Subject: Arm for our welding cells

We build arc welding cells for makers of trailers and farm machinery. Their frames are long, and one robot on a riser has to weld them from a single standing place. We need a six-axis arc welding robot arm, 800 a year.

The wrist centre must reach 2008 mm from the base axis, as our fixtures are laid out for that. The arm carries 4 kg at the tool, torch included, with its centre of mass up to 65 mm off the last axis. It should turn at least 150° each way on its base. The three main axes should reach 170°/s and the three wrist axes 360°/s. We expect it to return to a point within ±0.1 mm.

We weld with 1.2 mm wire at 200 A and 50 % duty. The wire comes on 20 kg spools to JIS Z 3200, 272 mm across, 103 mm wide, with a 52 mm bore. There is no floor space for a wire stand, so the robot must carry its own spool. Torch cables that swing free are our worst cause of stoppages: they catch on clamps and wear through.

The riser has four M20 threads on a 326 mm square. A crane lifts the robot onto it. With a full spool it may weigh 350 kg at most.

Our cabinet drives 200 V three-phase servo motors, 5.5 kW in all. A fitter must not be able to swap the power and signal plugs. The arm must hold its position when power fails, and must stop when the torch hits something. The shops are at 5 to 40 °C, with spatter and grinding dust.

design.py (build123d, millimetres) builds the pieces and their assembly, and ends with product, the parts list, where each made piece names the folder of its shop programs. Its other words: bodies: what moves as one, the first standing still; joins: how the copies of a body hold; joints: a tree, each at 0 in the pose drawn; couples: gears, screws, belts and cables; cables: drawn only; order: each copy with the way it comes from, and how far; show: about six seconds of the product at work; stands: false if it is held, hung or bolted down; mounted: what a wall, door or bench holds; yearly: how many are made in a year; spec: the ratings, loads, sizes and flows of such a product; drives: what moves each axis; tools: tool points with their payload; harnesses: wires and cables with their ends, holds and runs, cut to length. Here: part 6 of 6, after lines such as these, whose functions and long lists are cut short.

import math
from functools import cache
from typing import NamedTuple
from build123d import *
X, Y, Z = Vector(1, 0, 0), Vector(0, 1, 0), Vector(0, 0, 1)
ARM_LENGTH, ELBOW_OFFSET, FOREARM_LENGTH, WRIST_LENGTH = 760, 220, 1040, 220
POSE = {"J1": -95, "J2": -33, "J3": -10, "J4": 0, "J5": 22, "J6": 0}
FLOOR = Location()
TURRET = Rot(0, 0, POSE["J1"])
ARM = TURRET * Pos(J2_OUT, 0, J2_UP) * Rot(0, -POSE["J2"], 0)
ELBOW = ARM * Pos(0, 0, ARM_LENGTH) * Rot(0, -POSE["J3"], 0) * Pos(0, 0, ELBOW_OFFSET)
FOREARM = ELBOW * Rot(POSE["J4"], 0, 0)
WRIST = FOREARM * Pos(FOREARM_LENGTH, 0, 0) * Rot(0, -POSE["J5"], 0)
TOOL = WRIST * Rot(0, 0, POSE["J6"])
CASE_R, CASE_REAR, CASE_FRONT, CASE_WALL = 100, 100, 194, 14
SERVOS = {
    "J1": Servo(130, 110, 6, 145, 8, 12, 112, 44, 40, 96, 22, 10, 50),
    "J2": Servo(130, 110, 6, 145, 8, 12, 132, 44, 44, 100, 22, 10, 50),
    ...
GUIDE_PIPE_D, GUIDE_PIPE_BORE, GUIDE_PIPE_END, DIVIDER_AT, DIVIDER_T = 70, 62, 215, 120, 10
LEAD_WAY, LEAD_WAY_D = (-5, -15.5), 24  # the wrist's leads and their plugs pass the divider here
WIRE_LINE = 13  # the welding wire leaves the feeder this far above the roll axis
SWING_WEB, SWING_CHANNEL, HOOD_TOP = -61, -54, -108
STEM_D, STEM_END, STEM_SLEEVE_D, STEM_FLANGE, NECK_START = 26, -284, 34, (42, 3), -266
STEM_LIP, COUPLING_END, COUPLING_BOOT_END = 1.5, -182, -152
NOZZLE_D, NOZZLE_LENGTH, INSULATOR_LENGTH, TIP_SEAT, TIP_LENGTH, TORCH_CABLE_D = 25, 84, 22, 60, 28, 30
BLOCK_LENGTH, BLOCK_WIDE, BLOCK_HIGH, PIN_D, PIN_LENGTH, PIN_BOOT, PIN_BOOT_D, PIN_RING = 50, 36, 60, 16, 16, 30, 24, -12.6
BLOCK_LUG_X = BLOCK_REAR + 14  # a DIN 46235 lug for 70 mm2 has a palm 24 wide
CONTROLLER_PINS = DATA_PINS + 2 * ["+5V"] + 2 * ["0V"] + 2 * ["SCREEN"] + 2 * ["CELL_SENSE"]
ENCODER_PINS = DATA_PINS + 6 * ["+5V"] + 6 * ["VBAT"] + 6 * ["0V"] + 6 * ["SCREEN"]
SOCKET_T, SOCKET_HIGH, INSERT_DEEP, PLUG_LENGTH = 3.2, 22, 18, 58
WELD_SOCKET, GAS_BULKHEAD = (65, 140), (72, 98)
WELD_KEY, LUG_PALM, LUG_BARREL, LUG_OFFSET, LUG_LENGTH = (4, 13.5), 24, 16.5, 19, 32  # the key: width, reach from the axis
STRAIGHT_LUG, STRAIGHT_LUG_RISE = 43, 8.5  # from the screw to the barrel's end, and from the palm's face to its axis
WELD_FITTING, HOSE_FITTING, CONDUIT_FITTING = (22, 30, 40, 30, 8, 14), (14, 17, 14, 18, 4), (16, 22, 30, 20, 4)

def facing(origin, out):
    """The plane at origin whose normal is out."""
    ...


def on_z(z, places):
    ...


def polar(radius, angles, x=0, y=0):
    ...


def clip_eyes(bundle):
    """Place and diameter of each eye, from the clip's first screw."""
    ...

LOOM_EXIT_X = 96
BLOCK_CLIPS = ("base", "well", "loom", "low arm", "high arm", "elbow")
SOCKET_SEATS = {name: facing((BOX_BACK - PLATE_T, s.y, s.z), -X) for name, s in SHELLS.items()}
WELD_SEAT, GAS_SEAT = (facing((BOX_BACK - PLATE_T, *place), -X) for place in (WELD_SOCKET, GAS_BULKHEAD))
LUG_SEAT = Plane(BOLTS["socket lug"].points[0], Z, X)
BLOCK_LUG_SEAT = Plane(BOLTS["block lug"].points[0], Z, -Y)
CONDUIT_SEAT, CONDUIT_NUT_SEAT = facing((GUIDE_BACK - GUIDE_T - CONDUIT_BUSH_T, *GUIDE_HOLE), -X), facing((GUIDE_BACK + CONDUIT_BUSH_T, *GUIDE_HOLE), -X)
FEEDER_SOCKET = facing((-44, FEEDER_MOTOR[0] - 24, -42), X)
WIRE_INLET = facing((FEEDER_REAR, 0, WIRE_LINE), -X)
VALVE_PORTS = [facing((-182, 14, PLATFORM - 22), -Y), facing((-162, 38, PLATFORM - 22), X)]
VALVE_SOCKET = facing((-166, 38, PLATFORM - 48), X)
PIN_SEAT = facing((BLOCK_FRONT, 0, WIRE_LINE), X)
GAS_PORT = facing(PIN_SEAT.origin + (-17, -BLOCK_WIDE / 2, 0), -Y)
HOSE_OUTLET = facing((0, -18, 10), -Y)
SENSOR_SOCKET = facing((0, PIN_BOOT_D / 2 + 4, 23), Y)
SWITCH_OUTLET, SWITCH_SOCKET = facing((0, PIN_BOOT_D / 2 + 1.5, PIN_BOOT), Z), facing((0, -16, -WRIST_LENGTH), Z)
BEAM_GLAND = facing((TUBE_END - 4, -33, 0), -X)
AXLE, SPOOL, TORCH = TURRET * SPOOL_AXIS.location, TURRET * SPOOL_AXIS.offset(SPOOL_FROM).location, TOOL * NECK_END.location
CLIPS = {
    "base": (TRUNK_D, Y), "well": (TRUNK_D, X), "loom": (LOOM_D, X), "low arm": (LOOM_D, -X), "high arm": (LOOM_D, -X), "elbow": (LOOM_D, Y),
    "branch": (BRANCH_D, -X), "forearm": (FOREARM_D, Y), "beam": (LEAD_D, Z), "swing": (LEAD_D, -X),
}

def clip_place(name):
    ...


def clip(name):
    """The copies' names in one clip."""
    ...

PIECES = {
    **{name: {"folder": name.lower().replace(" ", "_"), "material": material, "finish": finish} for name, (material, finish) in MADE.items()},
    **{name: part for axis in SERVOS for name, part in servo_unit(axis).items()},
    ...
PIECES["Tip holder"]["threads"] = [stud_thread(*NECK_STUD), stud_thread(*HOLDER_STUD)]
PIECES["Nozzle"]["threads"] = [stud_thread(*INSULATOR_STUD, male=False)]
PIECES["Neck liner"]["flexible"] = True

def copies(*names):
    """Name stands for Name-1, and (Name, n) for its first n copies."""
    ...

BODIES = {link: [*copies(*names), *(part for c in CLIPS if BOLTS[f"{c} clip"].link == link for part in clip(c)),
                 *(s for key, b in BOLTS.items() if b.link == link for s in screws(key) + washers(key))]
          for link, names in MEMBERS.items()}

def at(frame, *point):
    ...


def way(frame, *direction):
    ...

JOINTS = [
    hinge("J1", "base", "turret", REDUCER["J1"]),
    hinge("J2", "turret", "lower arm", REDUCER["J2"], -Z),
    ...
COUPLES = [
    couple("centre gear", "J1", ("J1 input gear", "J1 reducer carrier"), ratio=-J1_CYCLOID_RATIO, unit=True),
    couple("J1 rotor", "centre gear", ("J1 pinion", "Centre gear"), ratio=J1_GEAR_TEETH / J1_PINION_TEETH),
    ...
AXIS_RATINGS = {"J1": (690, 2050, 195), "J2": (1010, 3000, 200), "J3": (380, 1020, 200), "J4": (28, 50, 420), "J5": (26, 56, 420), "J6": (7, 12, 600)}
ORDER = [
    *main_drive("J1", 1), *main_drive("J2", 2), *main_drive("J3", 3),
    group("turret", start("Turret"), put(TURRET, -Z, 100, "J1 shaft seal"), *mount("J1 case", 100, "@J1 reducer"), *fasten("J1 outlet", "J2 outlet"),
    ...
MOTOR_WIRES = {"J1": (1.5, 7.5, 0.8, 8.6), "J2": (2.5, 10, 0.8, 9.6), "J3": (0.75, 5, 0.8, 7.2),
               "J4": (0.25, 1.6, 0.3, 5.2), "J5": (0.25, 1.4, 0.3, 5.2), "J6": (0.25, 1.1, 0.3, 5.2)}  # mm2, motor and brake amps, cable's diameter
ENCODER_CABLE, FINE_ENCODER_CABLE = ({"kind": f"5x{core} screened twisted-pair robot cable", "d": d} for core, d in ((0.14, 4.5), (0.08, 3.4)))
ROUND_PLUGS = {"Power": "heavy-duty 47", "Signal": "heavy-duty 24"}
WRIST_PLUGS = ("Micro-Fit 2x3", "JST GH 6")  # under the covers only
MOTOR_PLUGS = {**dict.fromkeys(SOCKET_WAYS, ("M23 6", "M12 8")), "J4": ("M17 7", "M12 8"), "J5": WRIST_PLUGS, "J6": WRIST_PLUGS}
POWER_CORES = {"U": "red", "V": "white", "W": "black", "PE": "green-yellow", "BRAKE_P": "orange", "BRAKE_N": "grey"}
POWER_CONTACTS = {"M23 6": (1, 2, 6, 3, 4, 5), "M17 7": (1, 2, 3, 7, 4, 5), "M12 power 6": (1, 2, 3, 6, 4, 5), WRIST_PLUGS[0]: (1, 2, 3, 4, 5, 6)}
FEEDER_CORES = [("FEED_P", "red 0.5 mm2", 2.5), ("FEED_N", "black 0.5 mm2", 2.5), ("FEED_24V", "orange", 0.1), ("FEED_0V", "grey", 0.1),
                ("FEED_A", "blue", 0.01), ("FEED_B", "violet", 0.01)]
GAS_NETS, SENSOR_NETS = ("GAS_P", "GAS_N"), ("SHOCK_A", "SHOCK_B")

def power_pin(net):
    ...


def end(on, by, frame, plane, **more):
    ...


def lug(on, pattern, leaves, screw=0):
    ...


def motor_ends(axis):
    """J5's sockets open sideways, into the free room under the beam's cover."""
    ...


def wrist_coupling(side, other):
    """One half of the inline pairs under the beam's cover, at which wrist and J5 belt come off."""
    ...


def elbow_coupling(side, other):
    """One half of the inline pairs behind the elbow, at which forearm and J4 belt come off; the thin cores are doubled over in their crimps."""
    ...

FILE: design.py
def motor_cores(axis):
    """Net, pin, pin, colour and amps of the power cores, and of the encoder's with its screen."""
    k, (_, amps, brake, _) = list(SERVOS).index(axis), MOTOR_WIRES[axis]
    power = [[f"{axis}_{name}", power_pin(f"{axis}_{name}"), str(pin), colour, load]
             for (name, colour), pin, load in zip(POWER_CORES.items(), POWER_CONTACTS[MOTOR_PLUGS[axis][0]], (amps, amps, amps, 0, brake, brake))]
    board_pins = [*(ENCODER_PINS.index(rail) + k for rail in ("+5V", "0V", "VBAT")), 2 * k, 2 * k + 1, ENCODER_PINS.index("SCREEN") + k]
    colours = ("red", "black", "orange", "blue", "violet", "grey")
    return power, [[ENCODER_PINS[p], str(p + 1), str(pin), colour, 0.08 if pin < 3 else 0.01] for pin, (p, colour) in enumerate(zip(board_pins, colours), 1)]


def motor_cables(axis):
    (core, *_, d), (power, encoder) = MOTOR_WIRES[axis], motor_cores(axis)
    to = [f"{part} coupling" if axis == "J6" else f"{axis} {part}" for part in ("stator", "encoder")]
    return [{"kind": f"6x{core} robot cable", "d": d, "from": "power", "to": to[0], "cores": [[*c[:3], c[3] + " 0.25 mm2" * ("BRAKE" in c[0]), c[4]] for c in power]},
            {**(FINE_ENCODER_CABLE if MOTOR_PLUGS[axis] == WRIST_PLUGS else ENCODER_CABLE), "from": "board", "to": to[1], "cores": encoder}]


def wrist_cables():
    """Each cable of J5 and J6 as its two lengths: up to the elbow's couplings, and on from them."""
    for k, axis in enumerate(("J5", "J6")):
        contacts = (POWER_CONTACTS[ELBOW_COUPLING[f"{axis} power"][0]], range(1 + 6 * k, 7 + 6 * k))
        for cable, plug, pins in zip(motor_cables(axis), (f"{axis} power", "encoders"), contacts):
            cores = list(zip(pins, cable["cores"]))
            yield ({**cable, "to": plug, "cores": [[net, near, str(pin), *rest] for pin, (net, near, _, *rest) in cores]},
                   {**cable, "from": plug, "cores": [[net, str(pin), *rest] for pin, (net, _, *rest) in cores]})


def two_cores(to, nets, amps):
    return {"kind": "2x0.25 robot cable", "d": 3.6, "from": "power", "to": to, "cores": [[net, power_pin(net), pin, colour, amps] for net, pin, colour in zip(nets, "13", ("brown", "blue"))]}


def lead(frame, *points):
    return [at(frame, *p) for p in points]


def sleeved(*via):
    return {"via": list(via), "cover": "braid"}


def twisted(*via):
    return {"via": list(via), "cover": "twisted"}


def outside_cable(name, start, d, kind, length, *points):
    """A cable to the cabinet or the welding source, as far as the floor."""
    return {"name": name, "ends": {"base": start, "cabinet": {"by": "open", "at": list(points[-1]), "out": [1, 0, 0]}},
            "runs": [["base", length, *map(list, points[:-1]), "cabinet"]], "cables": [{"kind": kind, "d": d, "from": "base", "to": "cabinet"}]}


def panel_end(name):
    return end(f"{name} socket", ROUND_PLUGS[name], FLOOR, -SOCKET_SEATS[name].offset(-INSERT_DEEP), drawn=f"{name} insert-1")


def hold(name, eye):
    place, ((x, z), _) = clip_place(name), clip_eyes(CLIPS[name][0])[eye]
    return {"by": clip(name)[-1], "at": at(place, x, 0, z), "along": way(place, Y)}

GAS_HOSE, WELD_AMPS = {"kind": "black PU hose 6x4", "d": 6}, 140
WRIST_COUPLING = [(828, -122, -6), (828, -122, 7)]
ELBOW_COUPLING = {"encoders": ("M12 12", 57, 52), "J5 power": ("M12 power 6", 74.5, 65), "J6 power": ("M12 power 6", 93.5, 84)}  # plug, height, free length to the forearm clip
# J1's turn is shared by a loop that lies round the axis in the drum: the trunk outside, the welding cable inside
TRUNK_LOOP = ["base", 930, *lead(FLOOR, *on_z(34, polar(138, (-65, -20, 25, 68))), (-22, 112, 38), (-26, 48, 68), (-8, 0, 140)), *lead(TURRET, (0, -4, 255), (-4, 22, 305)), "well"]
WELD_LOOP = ["base", 770, *lead(FLOOR, *on_z(34, polar(104, (-65, -20, 25, 60))), (10, 82, 44), (8, 40, 76), (14, 0, 140)), *lead(TURRET, (12, 8, 255), (16, 30, 305)), "well"]
LOOM_WAY = ["well", 505, *lead(TURRET, (16, 116, 315), (68, 120, 304), (LOOM_EXIT_X + 4, 66, 296), (LOOM_EXIT_X - 6, -60, 286), (LOOM_EXIT_X - 8, -172, 294)), "loom"]
WELD_WAY = ["well", 510, *lead(TURRET, (18, 104, 316), (46, 126, 320), (84, 104, 322), (LOOM_EXIT_X + 2, 40, 316), (LOOM_EXIT_X + 12, -60, 300), (LOOM_EXIT_X + 12, -172, 296)), "loom"]
MAIN_WAY = [
    ["loom", 580, *lead(TURRET, (80, -235, 470), (130, -240, 590)), *lead(ARM, (-10, -195, 170)), "low arm"],
    ["low arm", 314, "high arm"],
]
ELBOW_LOOP = [*lead(ARM, (-10, -200, 660), (-35, -205, 800)), *lead(ELBOW, (30, -140, -115), (72, -85, -70))]
ARM_HARNESS = {
    "name": "Arm", "after": "@beam",
    "ends": {
        "power": panel_end("Power"), "board": {"board": "Battery board-1", "ref": "J2"}, "earth": lug("Base", "earth", -X),
        "bond": lug("Base", "earth", -X, 1), "arm earth": lug("Lower arm", "arm earth", -Z),
        "gas in": end("Gas bulkhead", "fitting", FLOOR, -GAS_SEAT.offset(-HOSE_FITTING[3])),
        **{name: plug for axis in list(SERVOS)[:4] for name, plug in motor_ends(axis).items()}, **elbow_coupling(-1, "Forearm"),
        "feeder": end("Feeder motor", "M17 8", ELBOW, FEEDER_SOCKET, keyed="its insert, which doesn't mate with the J4 motor's"), "coil": end("Gas valve", "M8 3", ELBOW, VALVE_SOCKET),
        "valve": end("Gas valve", "fitting", ELBOW, VALVE_PORTS[1]), "sensor": end("Pin boot", "M8 3", ELBOW * PIN_SEAT.location, SENSOR_SOCKET),
    },
    "holds": {name: hold(name, 0) for name in (*BLOCK_CLIPS, "branch")},
    "runs": [
        sleeved("power", 312, "base"), sleeved("board", 302, "base"), ["gas in", 360, "base"], ["power", 210, "earth"],
        ["bond", 210, *lead(FLOOR, (-165, -40, 85), (-140, -95, 55)), "base"], ["low arm", 95, "arm earth"],
        *(sleeved(*run) for run in (TRUNK_LOOP, LOOM_WAY, *MAIN_WAY)), sleeved("high arm", 680, *ELBOW_LOOP, "elbow"),
        ["well", 260, *lead(TURRET, (5, 125, 335), (30, 135, 362), (28, 95, 377)), "J1 stator"],
        ["well", 260, *lead(TURRET, (-5, 128, 345), (5, 110, 420), (-15, 68, 455)), "J1 encoder"],
        ["well", 250, *lead(TURRET, (2, 125, 345), (10, 128, 405), (50, 134, 440)), "J2 stator"],
        ["well", 420, *lead(TURRET, (25, 125, 330), (120, 100, 350), (200, 75, 410), (175, 150, 420), (105, 195, 420), (95, 218, 455)), "J2 encoder"],
        ["elbow", 180, *lead(ELBOW, (76, -62, 70), (62, -28, 98)), "sensor"],
        sleeved("elbow", 325, *lead(ELBOW, (66, -68, 50), (25, -55, 48), (12, -53, -20), (24, -53, -80), (30, -30, -102)), "branch"),
        ["branch", 300, *lead(ELBOW, (30, 70, -114), (0, 100, -135), (-58, 90, -102)), "J3 stator"],
        ["branch", 250, *lead(ELBOW, (30, 70, -112), (15, 140, -122), (-35, 152, -120)), "J3 encoder"],
        ["branch", 110, "J4 stator"], ["branch", 95, "J4 encoder"],
        ["branch", 130, *lead(ELBOW, (42, 50, -88), (44, 48, -52)), "feeder"],
        ["branch", 260, *lead(ELBOW, (22, 72, -113), (-30, 88, -128), (-80, 50, -146)), "coil"],
        ["branch", 270, *lead(ELBOW, (20, 68, -113), (-30, 84, -124), (-85, 50, -140)), "valve"],
        *(["elbow", length + 30, name] for name, (*_, length) in ELBOW_COUPLING.items()),
    ],
    "wires": [["PE", f"power.{power_pin('PE')}", "earth.1", "1.5 mm2 green-yellow"], ["PE", "bond.1", "arm earth.1", "1.5 mm2 flex green-yellow"]],
    "cables": [
        *(cable for axis in list(SERVOS)[:4] for cable in motor_cables(axis)), *(near for near, _ in wrist_cables()),
        {"kind": "6x0.14 screened robot cable", "d": 5.8, "from": "power", "to": "feeder", "cores": [[net, power_pin(net), str(k), *core] for k, (net, *core) in enumerate(FEEDER_CORES, 1)]},
        two_cores("coil", GAS_NETS, 0.2), two_cores("sensor", SENSOR_NETS, 0.01),
        {**GAS_HOSE, "from": "gas in", "to": "valve"},
    ],
}
# Laid into the beam on the bench, where the gland is tightened; its plugs are drawn back through tube and divider as the beam goes on
FOREARM_HARNESS = {
    "name": "Forearm", "after": "Cable gland-1", "ends": {**elbow_coupling(1, "Arm"), **motor_ends("J5"), **wrist_coupling(-1, "Wrist")},
    "holds": {"forearm": {**hold("forearm", 0), "after": "@beam"}, "gland": {"by": "Cable gland-1", "at": at(FOREARM, BEAM_GLAND.offset(17).origin), "along": way(FOREARM, X)}},
    "runs": [
        *([name, length, "forearm"] for name, (*_, length) in ELBOW_COUPLING.items()),
        sleeved("forearm", 645, *lead(ELBOW, (84, 68, -8), (74, 42, -18), (76, 14, -17), (CASE_REAR, *LEAD_WAY), (GUIDE_PIPE_END, *LEAD_WAY)), *lead(FOREARM, (420, -30, -25)), "gland"),
        *(["gland", 270, *lead(FOREARM, (652, -42, side * 8), (680, -62, side * 40), (750, -76, side * 42), (786, -82, side * 24)), f"J5 {part}"] for part, side in (("stator", -1), ("encoder", 1))),
        *(["gland", length, *lead(FOREARM, (655, -45, -12), (672, -85, -28), (700, -120, -32), (760, -123, -22)), f"{part} coupling"] for part, length in (("stator", 290), ("encoder", 294))),
    ],
    "cables": [far for _, far in wrist_cables()],
}
# Wholly inside the metal covers: loose fine wires, which bear 2000 degrees a metre and more, and so J5's twist within the liner alone; the encoder's are twisted in pairs
WRIST_HARNESS = {
    "name": "Wrist", "after": "Cable liner-1", "ends": {**wrist_coupling(1, "Forearm"), **motor_ends("J6")}, "holds": {name: hold(name, 0) for name in ("beam", "swing")},
    "runs": [
        sleeved("stator coupling", 44, "beam"), twisted("encoder coupling", 54, "beam"),
        sleeved("beam", 320, *lead(FOREARM, (950, -124, -10), (1018, -127, -2), (FOREARM_LENGTH, -112, 0)), *lead(WRIST, (0, -64, 0), (-1, -48, -16)), "swing"),
        sleeved("swing", 155, *lead(WRIST, (-8, -42, -122), (-29, -18, -126), (-44, 5, -118)), "J6 stator"),
        twisted("swing", 150, *lead(WRIST, (-8, -42, -122), (-29, -20, -126), (-44, -6, -116)), "J6 encoder"),
    ],
    "wires": [[net, f"{part} coupling.{pin}", f"J6 {part}.{pin}", f"{size} {colour}", amps]
              for part, size, cores in zip(("stator", "encoder"), ("AWG24 PTFE 600 V", "AWG28 PTFE"), motor_cores("J6")) for net, _, pin, colour, amps in cores],
}
TORCH_WAY = [*lead(FOREARM, (GUIDE_PIPE_END, 0, WIRE_LINE), (330, 0, 10), (560, 2, -8), (660, 6, 0), (715, 16, 26), (777, 12, 62), (845, 6, 93), (915, 2, 113), (964, 0, 99), (1003, 0, 57)),
             *lead(WRIST, (0, 0, 0), (0, 0, HOOD_TOP))]
HARNESSES = [
    {"name": "Signal", "after": "Battery board-1", "ends": {"socket": panel_end("Signal"), "board": {"board": "Battery board-1", "ref": "J1"}},
     "runs": [twisted("socket", 135, *lead(FLOOR, (-255, 5, 100), (-255, -35, 75)), "board")],
     "wires": [[net, f"socket.{pin}", f"board.{pin}", "AWG26 " + {"+5V": "red", "0V": "black", "SCREEN": "grey"}.get(net, ("violet", "blue")[pin % 2]), 0.25 if net[-1] == "V" else 0.01]
               for pin, net in enumerate(CONTROLLER_PINS, 1)]},
    ARM_HARNESS, FOREARM_HARNESS, WRIST_HARNESS,
    {"name": "Weld", "after": "@feeder",
     "ends": {"socket": end("Weld socket", "ring M8", LUG_SEAT.location, Plane((-LUG_OFFSET, 0, LUG_LENGTH)), drawn="Angle lug-1"),
              "block": end("Current block", "ring M8", ELBOW * BLOCK_LUG_SEAT.location, facing((STRAIGHT_LUG, 0, STRAIGHT_LUG_RISE), X), drawn="Straight lug-1",
                           fitted_in_place=True)},  # crimped on once the block's cover is on the cable
     "holds": {name: hold(name, 1) for name in BLOCK_CLIPS},
     "runs": [["socket", 320, *lead(FLOOR, (-195, 55, 108), (-150, 5, 60), (-118, -70, 42)), "base"], WELD_LOOP, WELD_WAY, *MAIN_WAY, ["high arm", 690, *ELBOW_LOOP, "elbow"],
              ["elbow", 212, *lead(ELBOW, (72, -56, 66), (38, -42, 110), (BLOCK_LUG_X, -27, 82)), "block"]],
     "wires": [["WELD", "socket.1", "block.1", "70 mm2 flex black", WELD_AMPS]]},
    {"name": "Gas", "after": "@feeder", "ends": {"valve": end("Gas valve", "fitting", ELBOW, VALVE_PORTS[0]), "block": end("Hose fitting", "fitting", ELBOW * GAS_PORT.location, HOSE_OUTLET)},
     "runs": [["valve", 320, *lead(ELBOW, (-165, -40, -132), (-90, -44, -98), (0, -36, -66), (18, -28, -28)), "block"]], "cables": [{**GAS_HOSE, "from": "valve", "to": "block"}]},
    {"name": "Torch", "after": "Cable hood-1",
     "ends": {"pin": end("Power pin", "mould", ELBOW, PIN_SEAT.offset(PIN_BOOT)), "torch": end("Current stem", "mould", TOOL, Plane.XY.offset(COUPLING_END), drawn="Cable coupling-1"),
              "stop": end("Pin boot", "lead", ELBOW * PIN_SEAT.location, SWITCH_OUTLET), "switch": end("Shock sensor", "JST PA 2", TOOL, SWITCH_SOCKET)},
     "holds": {"cuff": {"at": at(ELBOW, PIN_SEAT.offset(PIN_BOOT + 24).origin), "along": way(ELBOW, X)},
               "divider": {"by": "Divider-1", "at": at(ELBOW, DIVIDER_AT + DIVIDER_T / 2, 0, WIRE_LINE), "along": way(ELBOW, X)},
               "boot": {"by": "Coupling boot-1", "at": at(TOOL, 0, 0, COUPLING_BOOT_END - 12), "along": way(TOOL, Z)}},
     "runs": [["pin", 24, "cuff"], ["stop", 32, "cuff"], {"via": ["cuff", 32, "divider", 1165, *TORCH_WAY, "boot"], "cover": "conduit 22"},
              ["boot", 18, "torch"], ["boot", 62, *lead(TOOL, (0, -14, COUPLING_END + 4), (0, -16, COUPLING_END - 12)), "switch"]],
     "wires": [*(["WELD", f"pin.{k}", f"torch.{k}", "10 mm2 flex black", WELD_AMPS / 5] for k in range(1, 6)),
               *([net, f"stop.{k}", f"switch.{k}", "AWG24 PTFE white", 0.01] for k, net in enumerate(SENSOR_NETS, 1))],
     "cables": [{"kind": "PU hose 8x6", "d": 8, "from": "pin", "to": "torch"}]},
    *(outside_cable(name, end(f"{shell} socket", ROUND_PLUGS[shell], FLOOR, seat.offset(PLUG_LENGTH), drawn=f"{shell} plug-1"), d, "black robot cable", length,
                    (-490, seat.origin.Y, 60), (-620, seat.origin.Y, d / 2 + 1))
      for name, d, length, (shell, seat) in zip(("Motor supply", "Encoder link"), (20, 12), (290, 285), SOCKET_SEATS.items())),
    outside_cable("Welding supply", end("Weld socket", "mould", FLOOR, WELD_SEAT.offset(WELD_FITTING[2])), 14, "black rubber cable", 320, (-485, WELD_SOCKET[0], 72), (-620, WELD_SOCKET[0], 8)),
    outside_cable("Gas supply", end("Gas bulkhead", "fitting", FLOOR, GAS_SEAT.offset(HOSE_FITTING[2])), GAS_HOSE["d"], GAS_HOSE["kind"], 330, (-450, 86, 36), (-620, 92, 4)),
]

# The wire conduit, a Bowden tube from the spool to the feeder, with a black sleeve at each end
SPOOL_SLEEVE = [["turret", at(TURRET, CONDUIT_SEAT.offset(CONDUIT_FITTING[2]).origin), way(TURRET, -X)],
                *(["turret", p] for p in lead(TURRET, (-336, 297, 672), (-420, 297, 713))), ["turret", at(TURRET, -520, 297, 733), way(TURRET, -X)]]
FEEDER_SLEEVE = [["elbow", at(ELBOW, -395, 52, -185), way(ELBOW, Z)], *(["elbow", p] for p in lead(ELBOW, (-366, 52, -104), (-300, 44, -36))),
                 ["elbow", at(ELBOW, WIRE_INLET.offset(22).origin), way(ELBOW, X)]]
CONDUIT = [SPOOL_SLEEVE[-1],
           *(["turret", p] for p in lead(TURRET, (-669, 297, 677), (-724, 297, 541), (-700, 290, 354), (-600, 268, 200), (-490, 215, 122), (-415, 145, 100), (-355, 62, 130),
                                         (-285, -10, 265), (-215, -55, 440), (-138, -60, 583), (-20, -30, 766))),
           ["elbow", at(ELBOW, -325, 20, -475)], FEEDER_SLEEVE[0]]

WELD_CYCLE = [
    ((-16, 4, 9, -7, -11, 18), 0.7, False), ((-16, -5, 5, -8, 1, 16), 0.4, False),
    ((-5, 0, -3, -4, 3, 7), 0.6, True), ((7, 1, -4, 1, 3, -2), 0.6, True), ((18, -1, -1, 5, 2, -10), 0.6, True),
    ((21, 2, -5, -26, 15, 56), 0.5, True), ((26, 19, -29, -27, 19, 50), 0.6, True),
    ((26, 32, -24, -22, 4, 58), 0.4, False), ((60, 40, 0, 80, 60, 205), 1, False), ((0, 0, 0, 0, 0, 0), 1.1, False),
]

product = {
    "name": "Arc welding robot arm",
    "yearly": 800,
    "pieces": PIECES,
    "bodies": BODIES,
    "joins": [
        *([*copies(*pair), "press"] for pair in (
            ("J1 shaft seal", "Turret"), ("J4 shaft seal", "Elbow housing"), ("J6 shaft seal", "Gear case lid"),
            ("J6 gear", "Spindle"), ("Spindle bearing inner ring", "Spindle"), ("Dowel", "Forearm beam"), ("Dowel-2", "Spindle"),
            ("J6 upper seal", "Swing arm"), ("Dowel-3", "Swing arm"), ("Cable liner", "Swing arm"), ("Seal sleeve", "Forearm tube"), ("Blanking plug", "Elbow housing"),
            ("Carrier dowel", "Base"), ("Carrier dowel-2", "Lower arm"), ("Carrier dowel-3", "Lower arm"),
            ("Lug boot", "Angle lug"), *((standoff, "Connector plate") for standoff in copies(("Standoff", 6))))),
        ["J6 pinion-1", "J6 planet carrier-1", "glue"], ["J4 motor pulley-1", "J4 planet carrier-1", "glue"],  # retaining compound, which fills the keys' play
        ["Gear case lid-1", "Swing arm-1", "glue"],  # anaerobic flange sealant between the milled faces
        ["Type plate-1", "Base-1", "glue"],
    ],
    "joints": JOINTS,
    "couples": COUPLES,
    "drives": [{"joint": axis, "by": copies(f"{axis} stator", f"{axis} rotor"), "rated": rated, "peak": peak, "speed": speed, "brake": True}
               for axis, (rated, peak, speed) in AXIS_RATINGS.items()],
    "tools": [{"on": "Spindle-1", "at": at(TOOL, 0, 0, -WRIST_LENGTH), "payload_kg": 4}],
    "harnesses": HARNESSES,
    "cables": [{"d": 13, "finish": "#1450c8 plastic", "through": CONDUIT}, *({"d": 17, "finish": "black rubber", "through": sleeve} for sleeve in (SPOOL_SLEEVE, FEEDER_SLEEVE))],
    "order": ORDER,
    "show": [{"move": dict(zip(POSE, angles)), "seconds": seconds, "steady": welding} for angles, seconds, welding in WELD_CYCLE],
    "stands": False,
    "mounted": ["Base-1"],
    "spec": {
        "grams": 309000,  # 277 kg, and about 32 kg of feeder, torch, spool holder and wire
        "flows": [{"of": "shielding gas", "bar": 0.1, "in": at(TOOL, 0, 3.5, NECK_START - 5), "out": at(TORCH, 6, 0, NOZZLE_LENGTH - 3), "bore": 1}],
    },
}
